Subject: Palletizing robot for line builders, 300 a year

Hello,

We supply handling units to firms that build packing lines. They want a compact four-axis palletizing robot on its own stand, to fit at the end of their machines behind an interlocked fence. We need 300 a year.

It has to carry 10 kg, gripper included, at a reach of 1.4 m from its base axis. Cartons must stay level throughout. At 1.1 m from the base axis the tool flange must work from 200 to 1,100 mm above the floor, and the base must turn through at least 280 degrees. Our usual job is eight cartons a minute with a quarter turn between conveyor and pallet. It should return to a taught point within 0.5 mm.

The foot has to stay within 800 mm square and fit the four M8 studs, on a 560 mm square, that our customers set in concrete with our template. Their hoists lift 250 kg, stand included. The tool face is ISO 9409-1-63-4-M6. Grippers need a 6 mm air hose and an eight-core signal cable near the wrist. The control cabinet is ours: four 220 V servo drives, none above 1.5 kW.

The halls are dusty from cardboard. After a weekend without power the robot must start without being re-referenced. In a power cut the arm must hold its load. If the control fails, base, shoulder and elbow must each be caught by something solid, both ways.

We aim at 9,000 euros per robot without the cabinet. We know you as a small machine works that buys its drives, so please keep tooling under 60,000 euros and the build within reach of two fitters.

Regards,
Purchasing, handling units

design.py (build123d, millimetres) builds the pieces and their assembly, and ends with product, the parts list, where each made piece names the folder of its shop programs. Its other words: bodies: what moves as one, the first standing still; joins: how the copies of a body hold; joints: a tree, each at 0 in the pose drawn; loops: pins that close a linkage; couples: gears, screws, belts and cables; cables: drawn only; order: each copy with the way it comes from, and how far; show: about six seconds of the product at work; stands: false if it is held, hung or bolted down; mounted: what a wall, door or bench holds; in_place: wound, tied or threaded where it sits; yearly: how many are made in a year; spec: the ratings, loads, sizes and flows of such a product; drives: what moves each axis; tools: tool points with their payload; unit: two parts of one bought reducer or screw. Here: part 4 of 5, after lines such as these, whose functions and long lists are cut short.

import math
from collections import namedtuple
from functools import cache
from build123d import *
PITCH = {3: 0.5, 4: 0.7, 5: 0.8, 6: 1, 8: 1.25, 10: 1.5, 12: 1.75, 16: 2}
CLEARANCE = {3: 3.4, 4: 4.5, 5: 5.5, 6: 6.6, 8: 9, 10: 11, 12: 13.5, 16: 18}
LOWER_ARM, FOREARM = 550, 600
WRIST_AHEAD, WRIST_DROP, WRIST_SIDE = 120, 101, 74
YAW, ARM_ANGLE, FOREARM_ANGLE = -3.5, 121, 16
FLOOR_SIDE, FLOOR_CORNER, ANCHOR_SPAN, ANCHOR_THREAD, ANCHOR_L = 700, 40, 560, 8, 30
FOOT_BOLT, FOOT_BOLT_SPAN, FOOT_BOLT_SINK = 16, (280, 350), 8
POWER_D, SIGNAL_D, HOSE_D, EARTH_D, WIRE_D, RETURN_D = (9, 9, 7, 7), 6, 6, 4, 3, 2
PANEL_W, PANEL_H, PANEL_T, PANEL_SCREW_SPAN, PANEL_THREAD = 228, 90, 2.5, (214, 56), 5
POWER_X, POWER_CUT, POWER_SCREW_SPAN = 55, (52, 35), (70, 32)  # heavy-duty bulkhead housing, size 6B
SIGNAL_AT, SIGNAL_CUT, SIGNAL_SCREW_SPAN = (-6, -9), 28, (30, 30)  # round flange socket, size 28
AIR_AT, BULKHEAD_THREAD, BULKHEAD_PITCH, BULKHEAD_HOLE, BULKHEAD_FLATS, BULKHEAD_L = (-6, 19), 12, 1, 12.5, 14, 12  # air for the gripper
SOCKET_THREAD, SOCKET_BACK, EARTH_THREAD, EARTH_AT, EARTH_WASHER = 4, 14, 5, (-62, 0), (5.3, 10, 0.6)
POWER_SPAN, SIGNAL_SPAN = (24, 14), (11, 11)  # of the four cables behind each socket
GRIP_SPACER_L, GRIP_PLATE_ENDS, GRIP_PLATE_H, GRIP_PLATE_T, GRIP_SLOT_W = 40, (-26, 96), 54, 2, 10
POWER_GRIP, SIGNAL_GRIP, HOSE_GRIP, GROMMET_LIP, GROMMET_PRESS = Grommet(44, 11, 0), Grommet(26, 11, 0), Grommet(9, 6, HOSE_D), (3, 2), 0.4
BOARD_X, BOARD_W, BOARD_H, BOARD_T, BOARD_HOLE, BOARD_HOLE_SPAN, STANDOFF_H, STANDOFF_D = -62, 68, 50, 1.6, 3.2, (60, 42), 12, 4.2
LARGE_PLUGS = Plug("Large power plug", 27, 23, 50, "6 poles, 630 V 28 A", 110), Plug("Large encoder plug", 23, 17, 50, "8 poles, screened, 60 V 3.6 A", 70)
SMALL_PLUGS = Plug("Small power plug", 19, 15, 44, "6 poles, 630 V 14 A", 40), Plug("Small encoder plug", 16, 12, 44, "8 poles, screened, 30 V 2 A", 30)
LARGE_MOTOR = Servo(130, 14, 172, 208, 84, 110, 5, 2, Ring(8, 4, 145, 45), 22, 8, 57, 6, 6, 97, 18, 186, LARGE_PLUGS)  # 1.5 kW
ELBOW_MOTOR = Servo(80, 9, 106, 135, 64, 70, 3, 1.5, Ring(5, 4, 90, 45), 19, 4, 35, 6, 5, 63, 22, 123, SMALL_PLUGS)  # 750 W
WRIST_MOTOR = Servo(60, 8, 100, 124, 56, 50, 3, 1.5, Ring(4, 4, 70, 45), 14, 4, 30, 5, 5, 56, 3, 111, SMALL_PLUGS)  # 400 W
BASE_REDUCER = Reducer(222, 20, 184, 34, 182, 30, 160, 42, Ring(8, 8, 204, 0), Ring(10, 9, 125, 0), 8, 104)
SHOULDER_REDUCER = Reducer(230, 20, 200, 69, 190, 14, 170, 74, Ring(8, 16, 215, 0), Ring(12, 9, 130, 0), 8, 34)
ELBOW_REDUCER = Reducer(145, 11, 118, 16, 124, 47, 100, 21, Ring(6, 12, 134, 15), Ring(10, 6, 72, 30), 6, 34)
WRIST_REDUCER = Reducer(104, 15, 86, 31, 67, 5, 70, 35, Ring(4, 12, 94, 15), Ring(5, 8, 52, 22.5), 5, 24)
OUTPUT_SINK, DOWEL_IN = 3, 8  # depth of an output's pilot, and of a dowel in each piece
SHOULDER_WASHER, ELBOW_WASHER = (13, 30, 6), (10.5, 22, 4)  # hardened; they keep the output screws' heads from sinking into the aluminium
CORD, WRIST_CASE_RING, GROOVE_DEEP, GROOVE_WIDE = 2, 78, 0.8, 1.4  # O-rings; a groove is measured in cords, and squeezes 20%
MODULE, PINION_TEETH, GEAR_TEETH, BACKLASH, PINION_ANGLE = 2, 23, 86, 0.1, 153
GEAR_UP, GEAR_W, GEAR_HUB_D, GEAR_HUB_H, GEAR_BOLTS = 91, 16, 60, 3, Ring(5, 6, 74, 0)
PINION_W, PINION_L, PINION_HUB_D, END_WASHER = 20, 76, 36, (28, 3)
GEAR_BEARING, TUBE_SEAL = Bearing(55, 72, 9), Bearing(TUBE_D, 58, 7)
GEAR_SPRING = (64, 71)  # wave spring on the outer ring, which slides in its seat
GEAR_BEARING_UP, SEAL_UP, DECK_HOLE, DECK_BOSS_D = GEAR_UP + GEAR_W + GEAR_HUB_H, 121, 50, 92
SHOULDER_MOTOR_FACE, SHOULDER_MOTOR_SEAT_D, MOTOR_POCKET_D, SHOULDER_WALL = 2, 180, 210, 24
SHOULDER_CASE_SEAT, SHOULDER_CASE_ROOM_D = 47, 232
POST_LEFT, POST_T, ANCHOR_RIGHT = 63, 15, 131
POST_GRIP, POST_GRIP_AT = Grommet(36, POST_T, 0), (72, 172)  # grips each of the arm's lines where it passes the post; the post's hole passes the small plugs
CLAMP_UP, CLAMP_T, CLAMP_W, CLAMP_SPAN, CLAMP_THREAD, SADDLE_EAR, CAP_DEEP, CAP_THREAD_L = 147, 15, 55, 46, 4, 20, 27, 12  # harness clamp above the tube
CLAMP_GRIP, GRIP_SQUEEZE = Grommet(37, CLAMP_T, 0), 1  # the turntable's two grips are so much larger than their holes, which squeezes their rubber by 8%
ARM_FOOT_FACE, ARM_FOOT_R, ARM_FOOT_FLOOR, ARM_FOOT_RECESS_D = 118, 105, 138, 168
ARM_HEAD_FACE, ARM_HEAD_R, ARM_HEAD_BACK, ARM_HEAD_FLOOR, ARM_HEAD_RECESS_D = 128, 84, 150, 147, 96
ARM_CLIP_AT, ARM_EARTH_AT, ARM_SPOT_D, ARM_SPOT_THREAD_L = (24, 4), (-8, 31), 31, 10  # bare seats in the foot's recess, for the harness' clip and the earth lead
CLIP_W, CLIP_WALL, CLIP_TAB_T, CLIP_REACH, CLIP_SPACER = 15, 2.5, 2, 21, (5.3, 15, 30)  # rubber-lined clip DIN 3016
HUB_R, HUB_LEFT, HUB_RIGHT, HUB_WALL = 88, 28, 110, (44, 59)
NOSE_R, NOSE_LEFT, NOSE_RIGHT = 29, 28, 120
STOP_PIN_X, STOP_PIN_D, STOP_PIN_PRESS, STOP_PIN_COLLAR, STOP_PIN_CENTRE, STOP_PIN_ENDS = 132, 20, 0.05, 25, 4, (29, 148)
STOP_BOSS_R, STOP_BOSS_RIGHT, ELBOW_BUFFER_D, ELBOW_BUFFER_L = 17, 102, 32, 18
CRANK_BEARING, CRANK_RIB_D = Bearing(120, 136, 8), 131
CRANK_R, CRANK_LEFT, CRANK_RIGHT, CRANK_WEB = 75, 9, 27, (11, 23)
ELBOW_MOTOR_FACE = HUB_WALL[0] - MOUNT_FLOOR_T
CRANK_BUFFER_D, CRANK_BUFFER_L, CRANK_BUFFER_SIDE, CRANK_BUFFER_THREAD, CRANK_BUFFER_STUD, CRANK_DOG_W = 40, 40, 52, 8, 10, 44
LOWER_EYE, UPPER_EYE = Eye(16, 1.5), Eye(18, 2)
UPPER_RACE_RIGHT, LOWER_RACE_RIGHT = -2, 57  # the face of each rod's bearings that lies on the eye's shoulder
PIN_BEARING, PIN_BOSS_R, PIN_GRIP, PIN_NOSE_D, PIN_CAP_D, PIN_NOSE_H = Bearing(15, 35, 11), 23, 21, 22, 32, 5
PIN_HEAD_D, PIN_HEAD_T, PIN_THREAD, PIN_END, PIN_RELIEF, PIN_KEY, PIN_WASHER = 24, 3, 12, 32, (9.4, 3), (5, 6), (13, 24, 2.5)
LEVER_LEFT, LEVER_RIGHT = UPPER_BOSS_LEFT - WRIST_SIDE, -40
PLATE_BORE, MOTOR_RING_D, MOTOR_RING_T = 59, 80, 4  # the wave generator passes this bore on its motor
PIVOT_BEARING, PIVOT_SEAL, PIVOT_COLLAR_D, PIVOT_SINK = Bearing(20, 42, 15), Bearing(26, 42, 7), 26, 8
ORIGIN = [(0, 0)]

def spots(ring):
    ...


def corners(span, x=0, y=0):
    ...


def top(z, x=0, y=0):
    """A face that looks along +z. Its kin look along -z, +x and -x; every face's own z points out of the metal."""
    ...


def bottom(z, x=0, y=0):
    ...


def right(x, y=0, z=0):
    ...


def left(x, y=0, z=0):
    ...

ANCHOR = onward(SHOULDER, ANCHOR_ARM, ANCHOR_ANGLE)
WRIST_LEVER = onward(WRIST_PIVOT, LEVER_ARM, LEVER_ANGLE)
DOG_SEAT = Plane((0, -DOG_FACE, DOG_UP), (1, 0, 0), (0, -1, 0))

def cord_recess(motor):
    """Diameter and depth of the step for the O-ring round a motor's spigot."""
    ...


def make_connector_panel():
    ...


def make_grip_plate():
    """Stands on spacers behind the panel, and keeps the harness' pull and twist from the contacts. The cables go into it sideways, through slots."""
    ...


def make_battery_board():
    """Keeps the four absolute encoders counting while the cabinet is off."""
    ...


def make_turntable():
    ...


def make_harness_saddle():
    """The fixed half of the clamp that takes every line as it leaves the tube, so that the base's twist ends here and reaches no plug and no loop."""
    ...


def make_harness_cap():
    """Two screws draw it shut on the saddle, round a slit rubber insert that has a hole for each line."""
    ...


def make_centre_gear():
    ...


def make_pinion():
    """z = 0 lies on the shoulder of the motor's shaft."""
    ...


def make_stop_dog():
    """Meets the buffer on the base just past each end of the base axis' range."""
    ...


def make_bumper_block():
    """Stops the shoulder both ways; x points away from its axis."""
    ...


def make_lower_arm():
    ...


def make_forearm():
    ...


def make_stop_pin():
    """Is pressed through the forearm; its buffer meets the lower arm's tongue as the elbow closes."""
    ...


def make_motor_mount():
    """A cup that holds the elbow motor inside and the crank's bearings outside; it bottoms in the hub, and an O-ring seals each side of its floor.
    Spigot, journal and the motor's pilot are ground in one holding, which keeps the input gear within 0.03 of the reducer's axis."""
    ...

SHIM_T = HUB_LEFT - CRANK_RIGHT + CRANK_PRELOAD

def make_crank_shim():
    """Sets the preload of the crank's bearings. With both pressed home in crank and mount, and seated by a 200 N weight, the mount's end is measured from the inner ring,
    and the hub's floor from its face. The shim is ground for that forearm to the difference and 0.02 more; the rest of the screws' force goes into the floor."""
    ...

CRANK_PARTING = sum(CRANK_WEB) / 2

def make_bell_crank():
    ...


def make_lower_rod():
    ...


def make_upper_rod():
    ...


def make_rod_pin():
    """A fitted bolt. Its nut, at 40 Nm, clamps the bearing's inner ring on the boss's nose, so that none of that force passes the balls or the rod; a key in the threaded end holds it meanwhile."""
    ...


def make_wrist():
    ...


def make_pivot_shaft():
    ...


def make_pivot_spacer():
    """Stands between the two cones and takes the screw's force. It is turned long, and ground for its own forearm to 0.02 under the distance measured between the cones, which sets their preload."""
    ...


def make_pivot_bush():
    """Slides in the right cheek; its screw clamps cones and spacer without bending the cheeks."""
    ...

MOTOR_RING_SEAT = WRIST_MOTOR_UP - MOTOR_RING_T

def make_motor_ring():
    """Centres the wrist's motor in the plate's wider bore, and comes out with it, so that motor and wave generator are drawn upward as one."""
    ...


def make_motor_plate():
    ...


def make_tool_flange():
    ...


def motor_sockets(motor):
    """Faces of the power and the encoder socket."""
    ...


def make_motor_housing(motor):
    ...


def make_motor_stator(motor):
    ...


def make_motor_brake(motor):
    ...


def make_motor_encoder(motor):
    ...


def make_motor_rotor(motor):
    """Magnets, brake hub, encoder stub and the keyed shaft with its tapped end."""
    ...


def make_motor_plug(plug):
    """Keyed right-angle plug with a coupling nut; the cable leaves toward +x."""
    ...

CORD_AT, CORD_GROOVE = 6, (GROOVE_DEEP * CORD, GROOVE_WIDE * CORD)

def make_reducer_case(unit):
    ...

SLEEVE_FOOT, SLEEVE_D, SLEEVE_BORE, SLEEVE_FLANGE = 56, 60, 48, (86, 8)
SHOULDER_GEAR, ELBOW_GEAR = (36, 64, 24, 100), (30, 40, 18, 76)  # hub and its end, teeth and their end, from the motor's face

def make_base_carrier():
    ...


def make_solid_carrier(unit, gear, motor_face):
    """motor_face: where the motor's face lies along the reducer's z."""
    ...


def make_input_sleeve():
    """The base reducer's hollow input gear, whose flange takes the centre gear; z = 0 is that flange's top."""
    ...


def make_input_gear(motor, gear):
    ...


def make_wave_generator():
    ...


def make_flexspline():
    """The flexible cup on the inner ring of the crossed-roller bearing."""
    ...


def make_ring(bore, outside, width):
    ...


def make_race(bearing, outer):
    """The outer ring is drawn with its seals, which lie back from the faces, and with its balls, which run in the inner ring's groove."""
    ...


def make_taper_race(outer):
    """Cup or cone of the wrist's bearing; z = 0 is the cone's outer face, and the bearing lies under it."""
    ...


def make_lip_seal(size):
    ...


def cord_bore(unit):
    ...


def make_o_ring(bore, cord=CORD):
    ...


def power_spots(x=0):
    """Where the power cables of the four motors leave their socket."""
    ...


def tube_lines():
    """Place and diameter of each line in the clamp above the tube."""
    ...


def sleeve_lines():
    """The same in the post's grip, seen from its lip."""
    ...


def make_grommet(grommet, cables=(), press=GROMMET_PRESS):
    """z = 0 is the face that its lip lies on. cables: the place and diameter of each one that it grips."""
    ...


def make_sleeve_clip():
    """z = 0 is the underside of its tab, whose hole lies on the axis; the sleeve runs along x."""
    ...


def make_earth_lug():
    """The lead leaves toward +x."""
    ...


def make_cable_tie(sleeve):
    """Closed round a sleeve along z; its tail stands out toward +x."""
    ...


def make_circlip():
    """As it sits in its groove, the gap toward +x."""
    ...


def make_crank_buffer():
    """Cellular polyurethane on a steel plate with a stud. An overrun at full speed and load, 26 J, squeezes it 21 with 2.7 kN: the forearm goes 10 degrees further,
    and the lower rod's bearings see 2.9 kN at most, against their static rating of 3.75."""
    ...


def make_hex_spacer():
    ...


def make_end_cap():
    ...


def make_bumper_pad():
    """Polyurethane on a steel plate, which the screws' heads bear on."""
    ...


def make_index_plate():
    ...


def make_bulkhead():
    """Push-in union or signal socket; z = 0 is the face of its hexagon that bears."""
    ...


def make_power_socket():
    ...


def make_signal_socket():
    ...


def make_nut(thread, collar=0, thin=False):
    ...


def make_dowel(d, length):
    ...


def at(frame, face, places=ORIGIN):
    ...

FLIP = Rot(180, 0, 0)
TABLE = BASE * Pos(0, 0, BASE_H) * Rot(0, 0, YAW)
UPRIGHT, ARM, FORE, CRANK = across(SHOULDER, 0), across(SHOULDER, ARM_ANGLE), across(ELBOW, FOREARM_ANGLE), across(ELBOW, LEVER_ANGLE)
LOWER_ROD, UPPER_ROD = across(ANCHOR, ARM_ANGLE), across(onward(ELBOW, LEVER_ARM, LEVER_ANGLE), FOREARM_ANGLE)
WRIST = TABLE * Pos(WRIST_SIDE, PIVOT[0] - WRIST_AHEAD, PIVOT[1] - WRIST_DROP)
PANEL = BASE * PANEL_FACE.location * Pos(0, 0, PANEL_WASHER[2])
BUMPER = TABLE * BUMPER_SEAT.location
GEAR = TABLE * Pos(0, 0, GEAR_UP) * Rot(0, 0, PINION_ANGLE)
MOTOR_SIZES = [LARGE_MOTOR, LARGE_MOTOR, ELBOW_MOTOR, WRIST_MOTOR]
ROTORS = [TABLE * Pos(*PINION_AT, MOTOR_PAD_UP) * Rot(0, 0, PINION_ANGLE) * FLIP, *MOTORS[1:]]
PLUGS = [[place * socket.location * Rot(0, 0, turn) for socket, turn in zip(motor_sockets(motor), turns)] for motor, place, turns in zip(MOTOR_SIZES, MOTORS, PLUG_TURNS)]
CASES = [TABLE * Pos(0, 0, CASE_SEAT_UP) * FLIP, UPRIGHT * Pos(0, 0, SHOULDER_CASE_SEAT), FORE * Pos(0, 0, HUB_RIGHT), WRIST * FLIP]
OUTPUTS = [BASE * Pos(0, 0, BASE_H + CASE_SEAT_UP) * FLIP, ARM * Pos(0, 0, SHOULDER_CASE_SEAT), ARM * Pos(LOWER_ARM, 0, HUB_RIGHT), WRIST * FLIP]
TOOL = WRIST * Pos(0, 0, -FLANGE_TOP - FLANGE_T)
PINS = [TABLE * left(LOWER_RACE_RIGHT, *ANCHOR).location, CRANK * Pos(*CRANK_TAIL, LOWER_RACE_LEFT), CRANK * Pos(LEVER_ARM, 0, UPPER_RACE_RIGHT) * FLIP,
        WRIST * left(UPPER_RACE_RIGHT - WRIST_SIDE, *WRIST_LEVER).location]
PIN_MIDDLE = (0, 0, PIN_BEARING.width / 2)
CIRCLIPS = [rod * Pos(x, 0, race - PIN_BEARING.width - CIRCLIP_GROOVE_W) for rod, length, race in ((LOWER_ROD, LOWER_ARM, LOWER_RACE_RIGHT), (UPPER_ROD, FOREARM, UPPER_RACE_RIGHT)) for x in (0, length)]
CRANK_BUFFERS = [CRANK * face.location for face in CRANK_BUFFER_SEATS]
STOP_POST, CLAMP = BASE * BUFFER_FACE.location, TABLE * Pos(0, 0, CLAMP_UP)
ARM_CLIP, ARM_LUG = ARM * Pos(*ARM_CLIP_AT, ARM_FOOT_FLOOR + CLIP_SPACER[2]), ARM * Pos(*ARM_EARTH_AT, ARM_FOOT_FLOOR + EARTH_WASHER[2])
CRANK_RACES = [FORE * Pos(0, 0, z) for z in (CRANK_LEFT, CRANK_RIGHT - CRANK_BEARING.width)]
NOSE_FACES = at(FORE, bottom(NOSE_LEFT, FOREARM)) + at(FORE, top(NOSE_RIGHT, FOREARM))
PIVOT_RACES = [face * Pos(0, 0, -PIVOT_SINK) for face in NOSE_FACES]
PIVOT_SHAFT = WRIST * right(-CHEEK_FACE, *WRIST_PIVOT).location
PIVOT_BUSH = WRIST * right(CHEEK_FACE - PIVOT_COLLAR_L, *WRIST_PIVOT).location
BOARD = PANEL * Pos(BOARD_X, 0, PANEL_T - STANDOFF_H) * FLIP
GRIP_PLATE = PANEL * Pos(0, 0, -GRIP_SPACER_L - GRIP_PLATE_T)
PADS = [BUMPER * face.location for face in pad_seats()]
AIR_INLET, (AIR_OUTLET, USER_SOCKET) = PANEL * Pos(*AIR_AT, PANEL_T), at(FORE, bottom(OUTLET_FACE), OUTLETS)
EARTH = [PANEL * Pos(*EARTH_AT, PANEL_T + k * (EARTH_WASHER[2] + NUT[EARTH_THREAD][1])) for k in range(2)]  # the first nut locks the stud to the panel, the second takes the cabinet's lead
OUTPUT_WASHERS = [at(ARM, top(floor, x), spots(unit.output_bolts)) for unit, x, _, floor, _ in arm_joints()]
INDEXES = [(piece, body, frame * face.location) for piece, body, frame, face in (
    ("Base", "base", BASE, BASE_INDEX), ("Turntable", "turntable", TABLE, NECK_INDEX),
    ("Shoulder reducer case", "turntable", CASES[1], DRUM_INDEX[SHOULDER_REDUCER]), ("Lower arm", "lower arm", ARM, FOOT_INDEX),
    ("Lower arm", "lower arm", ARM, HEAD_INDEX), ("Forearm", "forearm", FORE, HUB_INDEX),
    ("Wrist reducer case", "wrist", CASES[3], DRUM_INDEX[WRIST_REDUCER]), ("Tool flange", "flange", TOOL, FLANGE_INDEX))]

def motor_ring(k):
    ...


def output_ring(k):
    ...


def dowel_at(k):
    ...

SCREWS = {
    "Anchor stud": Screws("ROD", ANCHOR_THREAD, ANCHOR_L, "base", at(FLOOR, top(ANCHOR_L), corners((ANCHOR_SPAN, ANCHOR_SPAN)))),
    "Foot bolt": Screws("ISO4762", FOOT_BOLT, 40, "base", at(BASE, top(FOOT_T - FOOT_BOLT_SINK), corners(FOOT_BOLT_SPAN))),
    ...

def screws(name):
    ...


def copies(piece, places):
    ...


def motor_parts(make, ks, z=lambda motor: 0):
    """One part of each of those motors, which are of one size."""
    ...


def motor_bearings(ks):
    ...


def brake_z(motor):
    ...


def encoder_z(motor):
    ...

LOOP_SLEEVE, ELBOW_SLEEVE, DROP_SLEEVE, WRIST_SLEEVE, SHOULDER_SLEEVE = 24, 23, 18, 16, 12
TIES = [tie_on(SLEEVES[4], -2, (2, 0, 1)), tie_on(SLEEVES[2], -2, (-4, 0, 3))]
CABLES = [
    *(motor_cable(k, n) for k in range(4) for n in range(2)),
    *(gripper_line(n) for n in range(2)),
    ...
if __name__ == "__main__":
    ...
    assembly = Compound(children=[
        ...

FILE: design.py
        PANEL * make_connector_panel(),  # Connector panel-1
        PANEL * Pos(POWER_X, 0, PANEL_T) * make_power_socket(),  # Power socket-1
        PANEL * Pos(*SIGNAL_AT, PANEL_T) * make_signal_socket(),  # Encoder socket-1
        *copies(make_bulkhead(), [AIR_INLET, AIR_OUTLET]),  # Air bulkhead
        PANEL * Pos(*AIR_AT, 0) * FLIP * make_nut(BULKHEAD_THREAD, thin=True),  # Bulkhead nut-1
        USER_SOCKET * make_bulkhead(),  # User socket-1
        *copies(make_nut(SOCKET_THREAD), [place * FLIP for place in at(PANEL, top(0), corners(SIGNAL_SCREW_SPAN, *SIGNAL_AT))]),  # Socket nut
        *copies(make_hex_spacer(), at(PANEL, bottom(0), corners(POWER_SCREW_SPAN, POWER_X))),  # Grip spacer
        GRIP_PLATE * make_grip_plate(),  # Grip plate-1
        GRIP_PLATE * Pos(POWER_X, 0, GRIP_PLATE_T) * make_grommet(POWER_GRIP, zip(power_spots() + ORIGIN, (*POWER_D, EARTH_D))),  # Power cord grip-1
        GRIP_PLATE * Pos(*SIGNAL_AT, GRIP_PLATE_T) * make_grommet(SIGNAL_GRIP, [(place, SIGNAL_D) for place in corners(SIGNAL_SPAN) + ORIGIN]),  # Encoder cord grip-1
        GRIP_PLATE * Pos(*AIR_AT, GRIP_PLATE_T) * make_grommet(HOSE_GRIP),  # Hose grommet-1
        *copies(make_ring(*EARTH_WASHER), EARTH + at(ARM, top(ARM_FOOT_FLOOR, *ARM_EARTH_AT))),  # Earth washer
        *copies(make_nut(EARTH_THREAD), [place * Pos(0, 0, EARTH_WASHER[2]) for place in EARTH]),  # Earth nut
        *copies(make_ring(3, STANDOFF_D, STANDOFF_H), at(PANEL, bottom(PANEL_T, BOARD_X), corners(BOARD_HOLE_SPAN))),  # Standoff
        BOARD * make_battery_board(),  # Battery board-1
        TABLE * make_turntable(),  # Turntable-1
        TABLE * DOG_SEAT.location * make_stop_dog(),  # Stop dog-1
        TABLE * left(POST_LEFT, *POST_GRIP_AT).location * make_grommet(POST_GRIP, sleeve_lines(), GRIP_SQUEEZE),  # Arm cord grip-1
        CLAMP * make_harness_saddle(),  # Harness saddle-1
        CLAMP * make_harness_cap(),  # Harness cap-1
        CLAMP * Pos(0, 0, CLAMP_T) * make_grommet(CLAMP_GRIP, tube_lines(), GRIP_SQUEEZE),  # Harness cord grip-1
        TIES[0] * make_cable_tie(SHOULDER_SLEEVE),  # Shoulder cable tie-1
        TIES[1] * make_cable_tie(DROP_SLEEVE),  # Elbow cable tie-1
        BUMPER * make_bumper_block(),  # Bumper block-1
        *copies(make_bumper_pad(), PADS),  # Bumper pad
        TABLE * Pos(0, 0, SEAL_UP) * make_lip_seal(TUBE_SEAL),  # Tube seal-1
        TABLE * Pos(0, 0, GEAR_BEARING_UP) * make_race(GEAR_BEARING, True),  # Gear bearing outer-1
        TABLE * Pos(0, 0, GEAR_BEARING_UP) * make_race(GEAR_BEARING, False),  # Gear bearing inner-1
        TABLE * Pos(0, 0, GEAR_BEARING_UP + GEAR_BEARING.width) * make_ring(*GEAR_SPRING, SEAL_UP - GEAR_BEARING_UP - GEAR_BEARING.width),  # Gear wave spring-1

        GEAR * make_centre_gear(),  # Centre gear-1
        ROTORS[0] * Pos(0, 0, LARGE_MOTOR.shoulder) * make_pinion(),  # Pinion-1
        ROTORS[0] * Pos(0, 0, LARGE_MOTOR.shoulder + PINION_L) * make_ring(CLEARANCE[LARGE_MOTOR.end_thread], *END_WASHER),  # End washer-1
        CASES[0] * make_reducer_case(BASE_REDUCER),  # Base reducer case-1
        OUTPUTS[0] * make_base_carrier(),  # Base reducer carrier-1
        GEAR * make_input_sleeve(),  # Base reducer input-1
        CASES[1] * make_reducer_case(SHOULDER_REDUCER),  # Shoulder reducer case-1
        OUTPUTS[1] * make_solid_carrier(SHOULDER_REDUCER, SHOULDER_GEAR, SHOULDER_MOTOR_FACE - SHOULDER_CASE_SEAT),  # Shoulder reducer carrier-1
        ROTORS[1] * make_input_gear(LARGE_MOTOR, SHOULDER_GEAR),  # Shoulder reducer input-1
        CASES[2] * make_reducer_case(ELBOW_REDUCER),  # Elbow reducer case-1
        OUTPUTS[2] * make_solid_carrier(ELBOW_REDUCER, ELBOW_GEAR, ELBOW_MOTOR_FACE - HUB_RIGHT),  # Elbow reducer carrier-1
        ROTORS[2] * make_input_gear(ELBOW_MOTOR, ELBOW_GEAR),  # Elbow reducer input-1
        CASES[3] * make_reducer_case(WRIST_REDUCER),  # Wrist reducer case-1
        OUTPUTS[3] * make_flexspline(),  # Wrist flexspline-1
        ROTORS[3] * make_wave_generator(),  # Wrist wave generator-1
        CASES[0] * Pos(0, 0, -CORD_AT) * make_o_ring(cord_bore(BASE_REDUCER)),  # Base O-ring-1
        CASES[1] * Pos(0, 0, -CORD_AT) * make_o_ring(cord_bore(SHOULDER_REDUCER)),  # Shoulder O-ring-1
        CASES[2] * Pos(0, 0, -CORD_AT) * make_o_ring(cord_bore(ELBOW_REDUCER)),  # Elbow O-ring-1
        CASES[3] * Pos(0, 0, CORD_GROOVE[0] / 2) * make_o_ring(WRIST_CASE_RING),  # Wrist O-ring-1
        output_ring(0) * make_o_ring(BASE_REDUCER.face_ring),  # Carrier O-ring-1
        *copies(make_o_ring(SHOULDER_REDUCER.face_ring), [output_ring(1), output_ring(2)]),  # Arm O-ring
        output_ring(3) * make_o_ring(WRIST_REDUCER.face_ring),  # Flange O-ring-1
        *copies(make_o_ring(LARGE_MOTOR.spigot, LARGE_MOTOR.cord), [motor_ring(0), motor_ring(1)]),  # Large motor O-ring
        *copies(make_o_ring(ELBOW_MOTOR.spigot, ELBOW_MOTOR.cord), [motor_ring(2), FORE * Pos(0, 0, HUB_WALL[0] - cord_recess(ELBOW_MOTOR)[1] / 2)]),  # Mount O-ring
        motor_ring(3) * make_o_ring(WRIST_MOTOR.spigot, WRIST_MOTOR.cord),  # Plate O-ring-1
        WRIST * Pos(0, 0, MOTOR_RING_SEAT - cord_recess(WRIST_MOTOR)[1] / 2) * make_o_ring(PLATE_BORE, WRIST_MOTOR.cord),  # Ring O-ring-1
        *copies(make_dowel(BASE_REDUCER.dowel, 2 * DOWEL_IN), [dowel_at(0), dowel_at(1)]),  # Large dowel
        dowel_at(2) * make_dowel(ELBOW_REDUCER.dowel, 2 * DOWEL_IN),  # Elbow dowel-1
        dowel_at(3) * make_dowel(WRIST_REDUCER.dowel, 2 * DOWEL_IN),  # Flange dowel-1
        *motor_parts(make_motor_housing, [0, 1]),  # Large motor housing
        *motor_parts(make_motor_stator, [0, 1]),  # Large motor stator
        *motor_parts(make_motor_brake, [0, 1], brake_z),  # Large motor brake
        *motor_parts(make_motor_encoder, [0, 1], encoder_z),  # Large motor encoder
        *motor_bearings([0, 1]),  # Large motor bearing
        *copies(make_motor_rotor(LARGE_MOTOR), ROTORS[:2]),  # Large motor rotor
        *motor_parts(make_motor_housing, [2]),  # Elbow motor housing
        *motor_parts(make_motor_stator, [2]),  # Elbow motor stator
        *motor_parts(make_motor_brake, [2], brake_z),  # Elbow motor brake
        *motor_parts(make_motor_encoder, [2], encoder_z),  # Elbow motor encoder
        *motor_bearings([2]),  # Elbow motor bearing
        *copies(make_motor_rotor(ELBOW_MOTOR), ROTORS[2:3]),  # Elbow motor rotor
        *motor_parts(make_motor_housing, [3]),  # Wrist motor housing
        *motor_parts(make_motor_stator, [3]),  # Wrist motor stator
        *motor_parts(make_motor_brake, [3], brake_z),  # Wrist motor brake
        *motor_parts(make_motor_encoder, [3], encoder_z),  # Wrist motor encoder
        *motor_bearings([3]),  # Wrist motor bearing
        *copies(make_motor_rotor(WRIST_MOTOR), ROTORS[3:]),  # Wrist motor rotor
        *copies(make_motor_plug(LARGE_PLUGS[0]), [PLUGS[0][0], PLUGS[1][0]]),  # Large power plug
        *copies(make_motor_plug(LARGE_PLUGS[1]), [PLUGS[0][1], PLUGS[1][1]]),  # Large encoder plug
        *copies(make_motor_plug(SMALL_PLUGS[0]), [PLUGS[2][0], PLUGS[3][0]]),  # Small power plug
        *copies(make_motor_plug(SMALL_PLUGS[1]), [PLUGS[2][1], PLUGS[3][1]]),  # Small encoder plug
        ARM * make_lower_arm(),  # Lower arm-1
        *copies(make_ring(*SHOULDER_WASHER), OUTPUT_WASHERS[0]),  # Shoulder washer
        *copies(make_ring(*ELBOW_WASHER), OUTPUT_WASHERS[1]),  # Elbow washer
        ARM * Pos(*ARM_CLIP_AT, ARM_FOOT_FLOOR) * make_ring(*CLIP_SPACER),  # Clip spacer-1
        ARM_CLIP * make_sleeve_clip(),  # Sleeve clip-1
        ARM_LUG * make_earth_lug(),  # Earth lug-1
        *copies(make_index_plate(), [place for _, _, place in INDEXES]),  # Index plate
        FORE * make_forearm(),  # Forearm-1
        FORE * Pos(STOP_PIN_X, 0) * make_stop_pin(),  # Stop pin-1
        FORE * Pos(STOP_PIN_X, 0, STOP_PIN_ENDS[1] - ELBOW_BUFFER_L) * make_ring(STOP_PIN_D - GROMMET_PRESS, ELBOW_BUFFER_D, ELBOW_BUFFER_L),  # Elbow buffer-1
        FORE * Pos(0, 0, CRANK_LEFT) * make_motor_mount(),  # Motor mount-1
        FORE * Pos(0, 0, HUB_LEFT - SHIM_T) * make_crank_shim(),  # Crank shim-1
        *copies(make_race(CRANK_BEARING, True), CRANK_RACES),  # Crank bearing outer
        *copies(make_race(CRANK_BEARING, False), CRANK_RACES),  # Crank bearing inner
        CRANK * make_bell_crank(),  # Bell crank-1
        *copies(make_crank_buffer(), CRANK_BUFFERS),  # Crank buffer
        LOWER_ROD * Pos(0, 0, LOWER_RACE_RIGHT + LOWER_EYE.shoulder - LOWER_EYE.width) * make_lower_rod(),  # Lower rod-1
        UPPER_ROD * Pos(0, 0, UPPER_RACE_RIGHT + UPPER_EYE.shoulder - UPPER_EYE.width / 2) * make_upper_rod(),  # Upper rod-1
        *copies(make_rod_pin(), PINS),  # Rod pin
        *copies(make_race(PIN_BEARING, True), PINS),  # Pin bearing outer
        *copies(make_race(PIN_BEARING, False), PINS),  # Pin bearing inner
        *copies(make_circlip(), CIRCLIPS),  # Rod circlip
        *copies(make_ring(*PIN_WASHER), [pin * Pos(0, 0, PIN_BEARING.width) for pin in PINS]),  # Pin washer
        *copies(make_nut(PIN_THREAD, 3.6), [pin * Pos(0, 0, PIN_BEARING.width + PIN_WASHER[2]) for pin in PINS]),  # Pin nut
        *copies(make_end_cap(), at(TABLE, right(ANCHOR_RIGHT, *ANCHOR)) + at(WRIST, right(LEVER_RIGHT, *WRIST_LEVER))),  # End cap
        WRIST * make_wrist(),  # Wrist-1
        WRIST * make_motor_plate(),  # Motor plate-1
        WRIST * Pos(0, 0, MOTOR_RING_SEAT) * make_motor_ring(),  # Motor ring-1
        *copies(make_taper_race(True), PIVOT_RACES),  # Pivot bearing cup
        *copies(make_taper_race(False), PIVOT_RACES),  # Pivot bearing cone
        *copies(make_lip_seal(PIVOT_SEAL), [face * Pos(0, 0, -PIVOT_SEAL.width) for face in NOSE_FACES]),  # Pivot seal
        PIVOT_SHAFT * make_pivot_shaft(),  # Pivot shaft-1
        FORE * Pos(FOREARM, 0, NOSE_LEFT + PIVOT_SINK + PIVOT_BEARING.width) * make_pivot_spacer(),  # Pivot spacer-1
        PIVOT_BUSH * make_pivot_bush(),  # Pivot bush-1
        TOOL * make_tool_flange(),  # Tool flange-1
        *screws("Anchor stud"),  # Anchor stud
        *screws("Foot bolt"),  # Foot bolt
        *screws("Base carrier screw"),  # Base carrier screw
        *screws("Post screw"),  # Post screw
        *screws("Drain plug"),  # Drain plug
        *screws("Panel screw"),  # Panel screw
        *screws("Socket screw"),  # Socket screw
        *screws("Grip screw"),  # Grip screw
        *screws("Earth screw"),  # Earth screw
        *screws("Board screw"),  # Board screw
        *screws("Base case screw"),  # Base case screw
        *screws("Base motor screw"),  # Base motor screw
        *screws("Saddle screw"),  # Saddle screw
        *screws("Clamp screw"),  # Clamp screw
        *screws("Dog screw"),  # Dog screw
        *screws("Bumper screw"),  # Bumper screw
        *screws("Pad screw"),  # Pad screw
        *screws("Turntable grease plug"),  # Turntable grease plug
        *screws("Shoulder case screw"),  # Shoulder case screw
        *screws("Shoulder motor screw"),  # Shoulder motor screw
        *screws("Gear screw"),  # Gear screw
        *screws("Pinion screw"),  # Pinion screw
        *screws("Shoulder gear screw"),  # Shoulder gear screw
        *screws("Shoulder output screw"),  # Shoulder output screw
        *screws("Elbow output screw"),  # Elbow output screw
        *screws("Clip screw"),  # Clip screw
        *screws("Arm earth screw"),  # Arm earth screw
        *screws("Arm grease plug"),  # Arm grease plug
        *screws("Elbow case screw"),  # Elbow case screw
        *screws("Mount screw"),  # Mount screw
        *screws("Elbow motor screw"),  # Elbow motor screw
        *screws("Elbow grease plug"),  # Elbow grease plug
        *screws("Elbow gear screw"),  # Elbow gear screw
        *screws("Plate screw"),  # Plate screw
        *screws("Wrist motor screw"),  # Wrist motor screw
        *screws("Wrist case screw"),  # Wrist case screw
        *screws("Pivot flange screw"),  # Pivot flange screw
        *screws("Pivot screw"),  # Pivot screw
        *screws("Wave screw"),  # Wave screw
        *screws("Flange screw"),  # Flange screw
    ])


def each(name, *numbers):
    """Names of copies; a screw's name alone gives all of them."""
    return [f"{name}-{k}" for k in numbers or range(1, len(SCREWS[name].places) + 1)]


def one(*names):
    return [f"{name}-1" for name in names]


def world(frame, point=(0, 0, 0)):
    return [round(v, 3) for v in (frame * Pos(*point)).position]


def way(frame, direction=(0, 0, 1)):
    return [round(v, 6) for v in (frame * Pos(*direction)).position - frame.position]


def thread_list(male, d, places, start, end, pitch=None):
    return [{"male": male, "d": d, "pitch": pitch or PITCH[d], "from": [*place, start], "to": [*place, end]} for place in places]


def made(name, material, finish, **more):
    return {name: {"folder": name.lower().replace(" ", "_"), "material": material, "finish": finish, **more}}


def bought(name, finish, material, grams, **more):
    return {"bought": name, "finish": finish, "material": material, "grams": grams, **more}


def motor_pieces(name, motor, title, grams):
    sockets = [{"male": True, "d": plug.thread, "pitch": 1, "from": list(s.origin), "to": list(s.origin + s.z_dir * 9)} for s, plug in zip(motor_sockets(motor), motor.plugs)]
    end = thread_list(False, motor.end_thread, ORIGIN, motor.reach, motor.reach - 18)
    parts = [("housing", "#17171a paint", "aluminium", {"threads": sockets}), ("stator", "copper", "copper", {}), ("brake", "zinc steel", "steel", {}),
             ("encoder", "#20603a plastic", "PBT", {}), ("bearing", "steel", "steel", {}), ("rotor", "steel", "steel", {"threads": end})]
    return {f"{name} {part}": bought(title, finish, material, g, **more) for (part, finish, material, more), g in zip(parts, grams)}


def reducer_pieces(names, unit, title, grams, input_threads=()):
    output = thread_list(False, unit.output_bolts.thread, spots(unit.output_bolts), unit.face, unit.face - 2 * unit.output_bolts.thread)
    return {name: bought(title, finish, "steel", g, **({"threads": threads} if threads else {}))
            for name, finish, g, threads in zip(names, (GREEN, "steel", "steel"), grams, ((), output, input_threads))}


def bearing_pieces(outer, inner, title, grams):
    return {outer: bought(title, "steel", "bearing steel", 0.55 * grams), inner: bought(title, "steel", "bearing steel", 0.45 * grams)}


def motor_case(name, k):
    """The parts of a motor that stand still."""
    return [f"{name} {part}-{k}" for part in ("housing", "stator", "brake", "encoder")] + each(f"{name} bearing", 2 * k - 1, 2 * k)


def motor_unit(name, k):
    return motor_case(name, k) + each(f"{name} rotor", k)


def pin_set(*ks):
    """What is clamped to a boss at those pins."""
    return [f"{name}-{k}" for k in ks for name in ("Rod pin", "Pin bearing inner", "Pin washer", "Pin nut")]


def motor_plugs(k):
    return [f"{plug.name}-{k % 2 + 1}" for plug in MOTOR_SIZES[k].plugs]


def washers(name, k):
    return each(name, *range(1, len(OUTPUT_WASHERS[k]) + 1))


def put(names, direction=None, travel=80):
    return {"put": names, "from": direction, "travel": travel} if direction else {"put": names}


def drive_in(name):
    """Steps that drive those screws, each along its own axis."""
    ways = {}
    for copy, place in zip(each(name), SCREWS[name].places):
        ways.setdefault(tuple(round(v, 4) + 0 for v in way(place)), []).append(copy)
    return [put(names, list(direction), SCREWS[name].length + 10) for direction, names in ways.items()]


def press_bearings(*ks):
    return [put(names, LEFT, 30) for k in ks for names in ([f"Pin bearing outer-{k}", f"Pin bearing inner-{k}"], [f"Rod circlip-{k}"])]


def push_pin(k):
    return put([f"Rod pin-{k}"], way(PINS[k - 1], (0, 0, -1)), 120)


def nut_on(k):
    return [put([f"Pin washer-{k}"], way(PINS[k - 1]), 25), put([f"Pin nut-{k}"], way(PINS[k - 1]), 25)]


def plug_in(k):
    return [put([name], way(place), 12) for name, place in zip(motor_plugs(k), PLUGS[k])]


def hinge(name, on, moves, frame, point=(0, 0, 0), sense=1, **more):
    return {"name": name, "type": "hinge", "on": on, "moves": moves, "at": world(frame, point), "axis": way(frame, (0, 0, sense)), **more}


GREEN, GREY = "#6fd36a paint", "#a9a7a2 paint"
UP, DOWN, RIGHT, LEFT, REAR, FRONT = [0, 0, 1], [0, 0, -1], way(UPRIGHT), way(UPRIGHT, (0, 0, -1)), [0, 1, 0], [0, -1, 0]
BASE_RATIO, ARM_RATIO, WRIST_RATIO = 32.54, 121, 50  # of the reducers; the spur stage brings the base axis to 121.7
ARM_LEAN, ELBOW_OPEN = ARM_ANGLE - 90, 180 - ARM_ANGLE + FOREARM_ANGLE

BODIES = {
    "base": one("Base"),
    "turntable": one("Turntable", "Stop dog", "Bumper block", "Tube seal", "Gear bearing outer", "Gear wave spring", "Base reducer case", "Shoulder reducer case", "Base O-ring", "Shoulder O-ring", "End cap", "Arm cord grip")
    + one("Harness saddle", "Harness cap", "Harness cord grip", "Shoulder cable tie") + each("Bumper pad", 1, 2) + motor_case("Large motor", 1) + motor_case("Large motor", 2) + motor_plugs(0) + motor_plugs(1) + pin_set(1) + each("Large motor O-ring", 1, 2),
    "centre gear": one("Centre gear", "Base reducer input", "Gear bearing inner"),
    "base rotor": one("Large motor rotor", "Pinion", "End washer"),
    "shoulder rotor": ["Large motor rotor-2", "Shoulder reducer input-1"],
    "lower arm": one("Lower arm", "Shoulder reducer carrier", "Elbow reducer carrier", "Elbow dowel", "Clip spacer", "Sleeve clip", "Earth lug") + ["Large dowel-2", "Earth washer-3"] + each("Arm O-ring", 1, 2)
    + washers("Shoulder washer", 0) + washers("Elbow washer", 1),
    "forearm": one("Forearm", "Elbow reducer case", "Elbow O-ring", "Motor mount", "Crank shim", "Stop pin", "Elbow buffer", "User socket", "Elbow cable tie") + ["Air bulkhead-2"] + motor_case("Elbow motor", 1) + motor_plugs(2)
    + [name for piece in ("Crank bearing inner", "Pivot bearing cup", "Pivot seal", "Mount O-ring") for name in each(piece, 1, 2)],
    "elbow rotor": one("Elbow motor rotor", "Elbow reducer input"),
    "bell crank": one("Bell crank") + each("Crank bearing outer", 1, 2) + each("Crank buffer", 1, 2) + pin_set(2, 3),
    "lower rod": one("Lower rod") + each("Pin bearing outer", 1, 2) + each("Rod circlip", 1, 2),
    "upper rod": one("Upper rod") + each("Pin bearing outer", 3, 4) + each("Rod circlip", 3, 4),
    "wrist": one("Wrist", "Motor plate", "Motor ring", "Wrist reducer case", "Pivot shaft", "Pivot spacer", "Pivot bush", "Wrist O-ring", "Plate O-ring", "Ring O-ring") + motor_case("Wrist motor", 1) + motor_plugs(3)
    + each("Pivot bearing cone", 1, 2) + pin_set(4) + ["End cap-2"],
    "wrist rotor": one("Wrist motor rotor", "Wrist wave generator"),
    "flange": one("Tool flange", "Wrist flexspline", "Flange dowel", "Flange O-ring"),
}

product = {
    "name": "Four-axis palletizing robot, 10 kg, on its pedestal",
    "yearly": 300,
    "pieces": {
        **made("Floor plate", "mild steel S235", "#c4c1bf paint"),
        **made("Column", "mild steel S235", "#8d8d86 paint"),
        **made("Top plate", "mild steel S235", GREY),
        **made("Base", "cast iron", GREEN),
        **made("Cable tube", "steel C45", "steel"),
        **made("Connector panel", "steel DC01", "zinc steel"),
        **made("Stop post", "structural steel S355", "blackened steel"),
        **made("Grip plate", "steel DC01", "zinc steel"),
        **made("Panel gasket", "foam", "black rubber"),
        **made("Battery board", "FR4", "green"),
        **made("Turntable", "ductile iron", GREEN),
        **made("Harness saddle", "aluminium 6061-T6", "aluminium"),
        **made("Harness cap", "aluminium 6061-T6", "aluminium"),
        **made("Stop dog", "steel C45", "blackened steel"),
        **made("Bumper block", "steel C45", "blackened steel"),
        **made("Centre gear", "alloy steel 42CrMo4", "steel"),
        **made("Pinion", "alloy steel 42CrMo4", "steel"),
        # The foundry heat-treats the A356 castings to T6 before they are cut
        **made("Lower arm", "aluminium A356", GREEN),
        **made("Forearm", "aluminium A356", GREEN),
        **made("Motor mount", "steel C45", "blackened steel"),
        **made("Crank shim", "spring steel", "steel"),
        **made("Stop pin", "alloy steel 42CrMo4", GREEN),
        **made("Bell crank", "ductile iron", GREEN),
        **made("Lower rod", "structural steel S355", GREEN),
        **made("Upper rod", "aluminium A356", GREEN),
        **made("Rod pin", "alloy steel 42CrMo4", "blackened steel"),
        **made("Wrist", "aluminium A356", GREEN),
        **made("Motor plate", "aluminium 6061-T6", GREEN),
        **made("Motor ring", "aluminium 6061-T6", "aluminium"),
        **made("Pivot shaft", "alloy steel 42CrMo4", "blackened steel"),
        **made("Pivot spacer", "steel C45", "steel"),
        **made("Pivot bush", "alloy steel 42CrMo4", "blackened steel"),
        **made("Tool flange", "steel C45", GREEN),
        **motor_pieces("Large motor", LARGE_MOTOR, "AC servo motor 130 frame, 220 V 1.5 kW 3000 rpm 4.8 Nm, with 24 V 8 Nm brake, thermal protector, 17-bit absolute encoder and shaft seal", (2000, 2900, 1000, 120, 110, 1760)),
        **motor_pieces("Elbow motor", ELBOW_MOTOR, "AC servo motor 80 frame, 220 V 750 W 3000 rpm 2.4 Nm, with 24 V 3.2 Nm brake, thermal protector, 17-bit absolute encoder and shaft seal", (650, 1100, 420, 70, 50, 660)),
        **motor_pieces("Wrist motor", WRIST_MOTOR, "AC servo motor 60 frame, 220 V 400 W 3000 rpm 1.27 Nm, with 24 V 1.3 Nm brake, thermal protector, 17-bit absolute encoder and shaft seal", (400, 560, 80, 50, 25, 320)),
        **reducer_pieces(["Base reducer case", "Base reducer carrier", "Base reducer input"], BASE_REDUCER, "hollow cycloidal reducer of the 50C class, 490 Nm, 32.54:1, with main bearings and lip seal",
                         (5200, 8700, 700), thread_list(False, GEAR_BOLTS.thread, spots(GEAR_BOLTS), 0, -SLEEVE_FLANGE[1])),
        **reducer_pieces(["Shoulder reducer case", "Shoulder reducer carrier", "Shoulder reducer input"], SHOULDER_REDUCER, "cycloidal reducer of the 80E class, 784 Nm, 121:1, with main bearings and lip seal", (5200, 7500, 400)),
        **reducer_pieces(["Elbow reducer case", "Elbow reducer carrier", "Elbow reducer input"], ELBOW_REDUCER, "cycloidal reducer of the 20E class, 167 Nm, 121:1, with main bearings and lip seal", (1900, 2620, 180)),
        **reducer_pieces(["Wrist reducer case", "Wrist flexspline", "Wrist wave generator"], WRIST_REDUCER, "strain wave reducer of the size 25 class, 39 Nm, 50:1, with crossed-roller bearing and lip seal", (800, 500, 200)),
        **bearing_pieces("Gear bearing outer", "Gear bearing inner", "ball bearing 6811, 55 x 72 x 9", 83),
        **bearing_pieces("Crank bearing outer", "Crank bearing inner", "thin-section angular-contact ball bearing, sealed, 120 x 136 x 8", 150),
        **bearing_pieces("Pivot bearing cup", "Pivot bearing cone", "tapered roller bearing 32004, 20 x 42 x 15", 100),
        "Pin bearing outer": {"bought": "BEARING 6202"},
        "Pin bearing inner": {"bought": "BEARING 6202"},
        **{plug.name: bought(f"right-angle servo plug M{plug.thread}, keyed, with crimp insert, {plug.rating}", "black paint", "zinc", plug.grams, threads=thread_list(False, plug.thread, ORIGIN, 0, 10, 1))
           for plug in LARGE_PLUGS + SMALL_PLUGS},
        "Air bulkhead": bought("push-in bulkhead union M12 x 1 for 6 mm hose, 10 bar", "nickel", "brass", 14, threads=thread_list(True, BULKHEAD_THREAD, ORIGIN, 0, -BULKHEAD_L, BULKHEAD_PITCH)),
        "User socket": bought("panel socket M12, 8 poles, 30 V 2 A", "nickel", "brass", 14, threads=thread_list(True, BULKHEAD_THREAD, ORIGIN, 0, -BULKHEAD_L, BULKHEAD_PITCH)),
        "Power socket": bought("heavy-duty bulkhead connector 6B, 20 poles and earth, 500 V 16 A", "grey paint", "aluminium", 190),
        "Encoder socket": bought("round flange connector size 28, 37 poles, 50 V 5 A", "zinc steel", "zinc", 70),
        "Tube seal": bought("lip seal 45 x 58 x 7", "black rubber", "rubber NBR", 12),
        "Pivot seal": bought("lip seal 26 x 42 x 7", "black rubber", "rubber NBR", 9),
        "Gear wave spring": bought("wave spring washer for a 72 bearing, 4 free and 2 fitted, 150 N", "steel", "spring steel", 4),
        "Tube grommet": bought("open grommet for a 38 hole", "black rubber", "rubber NBR", 4),
        "Hose grommet": bought("open grommet for a 6 hose, 9 hole", "black rubber", "rubber NBR", 0.5),
        "Power cord grip": bought("slit grommet and cord grip for five cables, 44 hole", "black rubber", "rubber NBR", 22),
        "Encoder cord grip": bought("slit grommet and cord grip for five cables, 26 hole", "black rubber", "rubber NBR", 7),
        "Arm cord grip": bought("slit grommet and cord grip for seven cables, 36 hole", "black rubber", "rubber NBR", 19),
        "Harness cord grip": bought("slit grommet and cord grip for eleven cables, 37 hole", "black rubber", "rubber NBR", 17),
        "Sleeve clip": bought("rubber-lined cable clamp DIN 3016, 24 x 15", "black rubber", "steel", 16),
        "Clip spacer": bought("spacer 5.3 x 15 x 30", "aluminium", "aluminium", 13),
        "Earth lug": bought("crimped ring terminal M5 for 2.5 mm2, tinned", "tin", "copper", 2),
        **{f"{place} cable tie": bought("cable tie 3.6 wide", "white plastic", "PA6", 0.6) for place in ("Shoulder", "Elbow")},
        "Rod circlip": bought("circlip DIN 472 35 x 1.5", "blackened steel", "spring steel", 3.5, flexible=True),
        "Grip spacer": bought("hexagon spacer M4 x 40, tapped", "zinc steel", "steel", 9, threads=thread_list(False, SOCKET_THREAD, ORIGIN, 0, GRIP_SPACER_L)),
        "End cap": bought("sealing end cap 32 x 7", GREEN, "rubber NBR", 6),
        "Base buffer": bought("polyurethane tube 20 x 44, 42 long, 90 Shore A", "black rubber", "TPU", 61),
        "Elbow buffer": bought("polyurethane tube 20 x 32, 18 long, 90 Shore A", GREEN, "TPU", 11),
        "Crank buffer": bought("cellular polyurethane buffer 40 x 40 with a stud M8, 30 J at 22 stroke and 3 kN", "black rubber", "TPU", 55,
                               threads=thread_list(True, CRANK_BUFFER_THREAD, ORIGIN, 0, -CRANK_BUFFER_STUD)),
        "Bumper pad": bought("polyurethane buffer 40 x 24 x 14 on a steel plate, 95 Shore A", "black rubber", "TPU", 32),
        "Index plate": bought("self-adhesive index plate 14 x 6 with an engraved tick", "steel", "stainless steel", 0.3),
        "Shoulder washer": bought("heavy washer DIN 7349 13 x 30 x 6, hardened", "blackened steel", "steel", 27),
        "Elbow washer": bought("heavy washer 10.5 x 22 x 4, hardened", "blackened steel", "steel", 9),
        "Earth washer": bought("toothed lock washer DIN 6798 A 5.3", "zinc steel", "spring steel", 0.3),
        "End washer": bought("shaft end washer 6.6 x 28 x 3", "blackened steel", "steel", 14),
        "Base O-ring": {"bought": f"ORING {cord_bore(BASE_REDUCER)}x{CORD}"},
        "Shoulder O-ring": {"bought": f"ORING {cord_bore(SHOULDER_REDUCER)}x{CORD}"},
        "Elbow O-ring": {"bought": f"ORING {cord_bore(ELBOW_REDUCER)}x{CORD}"},
        "Wrist O-ring": {"bought": f"ORING {WRIST_CASE_RING}x{CORD}"},
        "Carrier O-ring": {"bought": f"ORING {BASE_REDUCER.face_ring}x{CORD}"},
        "Arm O-ring": {"bought": f"ORING {SHOULDER_REDUCER.face_ring}x{CORD}"},
        "Flange O-ring": {"bought": f"ORING {WRIST_REDUCER.face_ring}x{CORD}"},
        "Large motor O-ring": {"bought": f"ORING {LARGE_MOTOR.spigot}x{LARGE_MOTOR.cord}"},
        "Mount O-ring": {"bought": f"ORING {ELBOW_MOTOR.spigot}x{ELBOW_MOTOR.cord}"},
        "Plate O-ring": {"bought": f"ORING {WRIST_MOTOR.spigot}x{WRIST_MOTOR.cord}"},
        "Ring O-ring": {"bought": f"ORING {PLATE_BORE}x{WRIST_MOTOR.cord}"},
        "Panel washer": {"bought": f"ISO7089 M{PANEL_THREAD}"},
        "Large dowel": {"bought": f"ISO2338 {BASE_REDUCER.dowel}x{2 * DOWEL_IN}"},
        "Elbow dowel": {"bought": f"ISO2338 {ELBOW_REDUCER.dowel}x{2 * DOWEL_IN}"},
        "Flange dowel": {"bought": f"ISO2338 {WRIST_REDUCER.dowel}x{2 * DOWEL_IN}"},
        "Anchor nut": {"bought": f"ISO4032 M{ANCHOR_THREAD}"},
        "Foot nut": {"bought": f"ISO4032 M{FOOT_BOLT}", "finish": "blackened steel"},
        "Socket nut": {"bought": f"ISO4032 M{SOCKET_THREAD}"},
        "Earth nut": {"bought": f"ISO4032 M{EARTH_THREAD}"},
        "Bulkhead nut": {"bought": f"ISO4035 M{BULKHEAD_THREAD}x{BULKHEAD_PITCH}"},
        "Pin nut": {"bought": f"ISO7040 M{PIN_THREAD}", "finish": GREEN},
        "Pin washer": {"bought": f"ISO7089 M{PIN_THREAD}", "finish": GREEN},
        "Standoff": {"bought": f"STANDOFF M3x{STANDOFF_H}"},

        **{name: {"bought": f"{s.standard} M{s.thread}x{s.length}", "finish": GREEN if "case" in name or "plug" in name else "zinc steel" if s.standard == "ROD" else "blackened steel"} for name, s in SCREWS.items()},
    },
    "bodies": {body: names + [copy for name, s in SCREWS.items() if s.body == body for copy in each(name)] + [f"Index plate-{k}" for k, index in enumerate(INDEXES, 1) if index[1] == body]
               for body, names in BODIES.items()},
    # The reducers' dowels, the lip seals, the end caps and the clinch standoffs grip by the oversize that they are sold with, and are drawn at their nominal size
    "joins": [
        ["Column-1", "Floor plate-1", "weld"], ["Column-1", "Top plate-1", "weld"],  # MAG fillet welds all round
        ["Cable tube-1", "Base-1", "press"], ["Tube seal-1", "Turntable-1", "press"], ["Stop pin-1", "Forearm-1", "press"],
        ["Large dowel-1", "Base-1", "press"], ["Large dowel-2", "Lower arm-1", "press"], ["Elbow dowel-1", "Lower arm-1", "press"], ["Flange dowel-1", "Tool flange-1", "press"],
        ["Gear bearing inner-1", "Base reducer input-1", "press"],
        ["Tube grommet-1", "Cable tube-1", "press"], ["Tube grommet-2", "Cable tube-1", "press"], ["Base buffer-1", "Stop post-1", "press"],
        ["Power cord grip-1", "Grip plate-1", "press"], ["Encoder cord grip-1", "Grip plate-1", "press"], ["Hose grommet-1", "Grip plate-1", "press"], ["Arm cord grip-1", "Turntable-1", "press"],
        ["End cap-1", "Turntable-1", "press"], ["End cap-2", "Wrist-1", "press"],
        *([name, "Connector panel-1", "press"] for name in each("Standoff", 1, 2, 3, 4)),
        *([name, "Bell crank-1", "press"] for name in each("Crank bearing outer", 1, 2)),
        *([name, "Motor mount-1", "press"] for name in each("Crank bearing inner", 1, 2)),
        *([name, "Lower rod-1", "press"] for name in each("Pin bearing outer", 1, 2)),
        *([name, "Upper rod-1", "press"] for name in each("Pin bearing outer", 3, 4)),
        *([name, "Forearm-1", "press"] for name in each("Pivot bearing cup", 1, 2) + each("Pivot seal", 1, 2)),
        *([f"Rod circlip-{k}", rod, "snap"] for k, rod in enumerate(one("Lower rod", "Lower rod", "Upper rod", "Upper rod"), 1)),
        ["Elbow buffer-1", "Stop pin-1", "press"], ["Harness cord grip-1", "Harness saddle-1", "clamp"],
        *([f"Index plate-{k}", f"{piece}-1", "glue"] for k, (piece, _, _) in enumerate(INDEXES, 1)),
    ],
    # Besides these ranges, the controller keeps the forearm between 35 degrees above and 70 below level, so that the upper parallelogram never folds flat; the crank's buffers stop it beyond both.
    "joints": [
        hinge("base", "base", "turntable", TABLE, range=[-165 - YAW, 165 - YAW]),
        hinge("shoulder", "turntable", "lower arm", ARM, (0, 0, ARM_FOOT_FACE), range=[ARM_LEAN - 40, ARM_LEAN + 85], after={"elbow": 9}),
        hinge("elbow", "lower arm", "forearm", FORE, (0, 0, ARM_HEAD_FACE), -1, range=[35 - ELBOW_OPEN, 150 - ELBOW_OPEN], after={"shoulder": 57}),
        hinge("crank", "forearm", "bell crank", CRANK, (0, 0, CRANK_PARTING)),
        hinge("lower rod", "turntable", "lower rod", PINS[0], PIN_MIDDLE),
        hinge("upper rod", "bell crank", "upper rod", PINS[2], PIN_MIDDLE),
        hinge("wrist pivot", "forearm", "wrist", FORE, (FOREARM, 0, WRIST_SIDE)),
        hinge("flange", "wrist", "flange", WRIST, (0, 0, -WRIST_REDUCER.drum_end), range=[-360, 360]),
        hinge("centre gear", "turntable", "centre gear", GEAR),
        hinge("base rotor", "turntable", "base rotor", ROTORS[0], sense=-1),
        hinge("shoulder rotor", "turntable", "shoulder rotor", ROTORS[1]),
        hinge("elbow rotor", "forearm", "elbow rotor", ROTORS[2]),
        hinge("wrist rotor", "wrist", "wrist rotor", ROTORS[3]),
    ],
    "loops": [{"between": ["lower rod", "bell crank"], "at": world(PINS[1], PIN_MIDDLE), "axis": RIGHT},
              {"between": ["upper rod", "wrist"], "at": world(PINS[3], PIN_MIDDLE), "axis": RIGHT}],
    "couples": [
        {"follows": "centre gear", "drive": "base", "ratio": BASE_RATIO, "between": ["Base reducer input-1", "Base reducer carrier-1"], "unit": True},
        {"follows": "base rotor", "drive": "centre gear", "ratio": -GEAR_TEETH / PINION_TEETH, "between": ["Pinion-1", "Centre gear-1"]},
        {"follows": "shoulder rotor", "drive": "shoulder", "ratio": ARM_RATIO, "between": ["Shoulder reducer input-1", "Shoulder reducer carrier-1"], "unit": True},
        {"follows": "elbow rotor", "drive": "elbow", "ratio": ARM_RATIO, "between": ["Elbow reducer input-1", "Elbow reducer carrier-1"], "unit": True},
        {"follows": "wrist rotor", "drive": "flange", "ratio": WRIST_RATIO, "between": ["Wrist wave generator-1", "Wrist flexspline-1"], "unit": True},
    ],
    "drives": [
        {"joint": "base", "by": ["Large motor stator-1", "Large motor rotor-1"], "rated": 450, "peak": 1100, "speed": 145, "brake": True},
        {"joint": "shoulder", "by": ["Large motor stator-2", "Large motor rotor-2"], "rated": 460, "peak": 1150, "speed": 145, "brake": True},
        {"joint": "elbow", "by": ["Elbow motor stator-1", "Elbow motor rotor-1"], "rated": 167, "peak": 412, "speed": 145, "brake": True},
        {"joint": "flange", "by": ["Wrist motor stator-1", "Wrist motor rotor-1"], "rated": 30, "peak": 70, "speed": 360, "brake": True},
    ],
    "tools": [{"on": "Tool flange-1", "at": world(TOOL), "payload_kg": 10}],
    # The cabinet holds the breaker, the four drives, the fused 24 V supply and the stop relay, which cuts the drives and drops the brakes; it plugs into the panel.
    # Rail            Source                        Volts        Current                                    Reaches
    # motor power     drives 1 to 4, power socket   220 V AC 3~  6, 6, 4.2, 2.8 A; peaks 15, 15, 11, 8      each motor's power plug: 4 x 1.5 mm2 (large), 4 x 0.75 mm2 (small)
    # brakes          24 V supply, brake outputs    24 V DC      0.9, 0.9, 0.5, 0.3 A                       a pair in each power cable
    # motor heat      drives 1 to 4, trip inputs    24 V DC      5 mA each                                  each thermal protector, by a pair in the encoder cable
    # encoders        drives 1 to 4, encoder socket 5 V DC       0.1 A each, RS-485 to its drive            each motor's encoder plug: 4 shielded pairs
    # encoder backup  battery board                 3.6 V DC     0.4 mA in all, fused                       board lead and its return to the encoder socket, then a pair in each encoder cable
    # gripper signals cabinet I/O, encoder socket   24 V DC      2 A in all, fused in the cabinet           the user socket on the forearm: 8 cores
    # gripper air     shop air, panel's bulkhead    -            6 bar                                      the bulkhead on the forearm: 6 mm hose
    # earth           cabinet, earth screw          -            -                                          panel, and base by the panel's screws; each motor, and the link that carries it, by its power cable
    # arm's earth     power socket's earth contact  -            -                                          the lower arm, by a 2.5 mm2 lead to a lug on a toothed washer in its foot
    # The harness is drawn in from the panel with its small plugs on; the crimped inserts of the four large ones pass the tube bare and then snap into their angled shells.
    # The slit grips are then laid round the lines, and the clamp above the tube and the arm's clip are screwed shut.
    "cables": CABLES,
    # A bought unit goes in as one; in the shop the input gears, and the wave generator behind the motor's ring, are first screwed to their motors and go in with them
    # The crank's shim and the wrist's spacer are measured and ground before their steps. Before the elbow's reducer goes in, a dial on the motor's shaft sweeps its bore: 0.04 of run-out at most.
    "order": [
        put(one("Floor plate")), put(one("Column"), UP), put(one("Top plate"), UP), *drive_in("Anchor stud"), put(each("Anchor nut", 1, 2, 3, 4), UP, 30),
        # The base reducer's hollow input gear comes loose with it, and stands on the press's table while its bearing is pushed on by the inner ring.
        {"group": "centre gear", "steps": [
            put(one("Base reducer input")), put(one("Centre gear"), UP, 40), *drive_in("Gear screw"), put(one("Gear bearing outer", "Gear bearing inner"), UP, 20)]},
        {"group": "base drive", "steps": [
            put(one("Base reducer case", "Base reducer carrier")), put(["@centre gear"], UP, 40), {"put": one("Base O-ring"), "in_place": "opened"}, put(one("Carrier O-ring"), DOWN, 10)]},
        {"group": "stop", "steps": [put(one("Stop post")), put(one("Base buffer"), UP, 50)]},
        {"group": "foot", "steps": [
            put(one("Base")), put(["Large dowel-1"], UP, 20), *drive_in("Drain plug")]},
        {"group": "column", "steps": [
            put(one("Turntable")), put(one("Tube seal"), DOWN, 140), put(one("Gear wave spring"), DOWN, 140), put(["@base drive"], DOWN, 140), *drive_in("Base case screw"),
            put(["@foot"], DOWN, 40), *drive_in("Base carrier screw"), put(one("Cable tube"), DOWN, 270), put(["Tube grommet-1"], DOWN, 110), put(["Tube grommet-2"], UP, 30),
            put(one("Arm cord grip"), LEFT, 25)]},
        put(["@column"], UP), *drive_in("Foot bolt"), put(each("Foot nut", 1, 2, 3, 4), DOWN, 30),
        put(["@stop"], REAR, 70), *drive_in("Post screw"),
        put(one("Harness saddle"), UP, 40), *drive_in("Saddle screw"), put(one("Harness cap"), UP, 40), put(one("Harness cord grip"), UP, 40), *drive_in("Clamp screw"),
        put(one("Stop dog"), way(TABLE, FRONT), 40), *drive_in("Dog screw"),
        {"group": "base motor", "steps": [put(motor_unit("Large motor", 1)), put(["Large motor O-ring-1"], DOWN, 70), put(one("Pinion"), DOWN, 60), put(one("End washer"), DOWN, 20), *drive_in("Pinion screw")]},
        put(["@base motor"], UP, 120), *drive_in("Base motor screw"), *plug_in(0),
        {"group": "shoulder motor", "steps": [put(motor_unit("Large motor", 2)), put(["Large motor O-ring-2"], RIGHT, 70), *plug_in(1)]},
        put(["@shoulder motor"], LEFT, 170), *drive_in("Shoulder motor screw"),
        {"group": "shoulder reducer", "steps": [put(one("Shoulder reducer case", "Shoulder reducer carrier", "Shoulder reducer input")), {"put": one("Shoulder O-ring"), "in_place": "opened"},
                                               put(["Arm O-ring-1"], RIGHT, 10)]},
        put(["@shoulder reducer"], RIGHT, 100), *drive_in("Shoulder case screw"), *drive_in("Shoulder gear screw"), *drive_in("Turntable grease plug"),
        {"group": "bumper", "steps": [put(one("Bumper block")), *(put([f"Bumper pad-{k}"], way(pad), 20) for k, pad in enumerate(PADS, 1)), *drive_in("Pad screw")]},
        put(["@bumper"], RIGHT, 60), *drive_in("Bumper screw"),
        {"group": "lower rod", "steps": [put(one("Lower rod")), *press_bearings(1, 2)]},
        push_pin(1), put(["@lower rod"], LEFT, 45), *nut_on(1), put(["End cap-1"], RIGHT, 20),
        {"group": "lower arm", "steps": [put(one("Lower arm")), put(["Large dowel-2", "Elbow dowel-1"], LEFT, 30)]},
        put(["@lower arm"], RIGHT, 60), put(washers("Shoulder washer", 0), RIGHT, 100), *drive_in("Shoulder output screw"), *drive_in("Arm grease plug"),
        put(["Earth washer-3", "Clip spacer-1"], RIGHT, 110), put(one("Earth lug", "Sleeve clip"), RIGHT, 110), *drive_in("Arm earth screw"), *drive_in("Clip screw"),
        # The mount stands on its lip, and the first bearing is pushed on by its inner ring. A ring anvil round the lip backs the outer ring while the crank is pressed over it.
        # A flat sleeve pushes both rings of the second bearing at once, with mount and crank both backed, so that no press force passes any balls.
        {"group": "crank", "steps": [
            put(one("Motor mount")), put(["Crank bearing outer-1", "Crank bearing inner-1"], RIGHT, 40), put(one("Bell crank"), RIGHT, 50),
            put(["Crank bearing outer-2", "Crank bearing inner-2"], RIGHT, 30), push_pin(3), put(one("Crank shim"), RIGHT, 30),
            put(["Mount O-ring-1"], LEFT, 50), put(["Mount O-ring-2"], RIGHT, 10)]},
        {"group": "elbow reducer", "steps": [put(one("Elbow reducer case", "Elbow reducer carrier", "Elbow reducer input")), {"put": one("Elbow O-ring"), "in_place": "opened"},
                                            put(["Arm O-ring-2"], RIGHT, 10)]},
        {"group": "forearm", "steps": [
            put(one("Forearm")), put(["Pivot bearing cup-1", "Pivot bearing cone-1"], LEFT, 30), put(["Pivot seal-1"], LEFT, 20), put(one("Pivot spacer"), RIGHT, 90),
            put(["Pivot bearing cup-2", "Pivot bearing cone-2"], RIGHT, 30), put(["Pivot seal-2"], RIGHT, 20),
            put(one("Stop pin"), RIGHT, 110), put(one("Elbow buffer"), RIGHT, 30), put(["Air bulkhead-2", "User socket-1"], LEFT, 25),
            put(["@crank"], LEFT, 40), *drive_in("Mount screw"), put(motor_unit("Elbow motor", 1), LEFT, 80), *drive_in("Elbow motor screw"), *plug_in(2),
            put(["@elbow reducer"], RIGHT, 90), *drive_in("Elbow case screw"), *drive_in("Elbow gear screw"), *drive_in("Elbow grease plug"),
            *(put([f"Crank buffer-{k}"], way(place), 15) for k, place in enumerate(CRANK_BUFFERS, 1))]},
        put(["@forearm"], LEFT, 40), put(washers("Elbow washer", 1), RIGHT, 60), *drive_in("Elbow output screw"), push_pin(2), *nut_on(2),
        {"group": "flange", "steps": [put(one("Tool flange")), put(one("Flange dowel"), UP, 20)]},
        {"group": "wrist reducer", "steps": [put(one("Wrist reducer case", "Wrist flexspline", "Wrist wave generator")), put(one("Wrist O-ring"), UP, 15), put(one("Flange O-ring"), DOWN, 10)]},
        {"group": "wrist", "steps": [
            put(one("Wrist")), put(one("Motor plate"), DOWN, 40), *drive_in("Plate screw"), put(one("Ring O-ring"), UP, 210), put(one("Motor ring"), UP, 210),
            put(one("Plate O-ring"), UP, 210), put(motor_unit("Wrist motor", 1), UP, 230), *drive_in("Wrist motor screw"), *plug_in(3),
            put(["@wrist reducer"], DOWN, 40), *drive_in("Wrist case screw"), *drive_in("Wave screw"),
            put(["@flange"], DOWN, 30), *drive_in("Flange screw")]},
        put(["@wrist"], way(TABLE, FRONT), 90), put(one("Pivot shaft"), LEFT, 120), *drive_in("Pivot flange screw"), put(one("Pivot bush"), RIGHT, 25), *drive_in("Pivot screw"),
        {"group": "upper rod", "steps": [put(one("Upper rod")), *press_bearings(3, 4)]},
        put(["@upper rod"], LEFT, 45), *nut_on(3), push_pin(4), *nut_on(4), put(["End cap-2"], RIGHT, 20),
        {"group": "grips", "steps": [put(one("Grip plate")), put(one("Power cord grip", "Encoder cord grip", "Hose grommet"), REAR, 20)]},
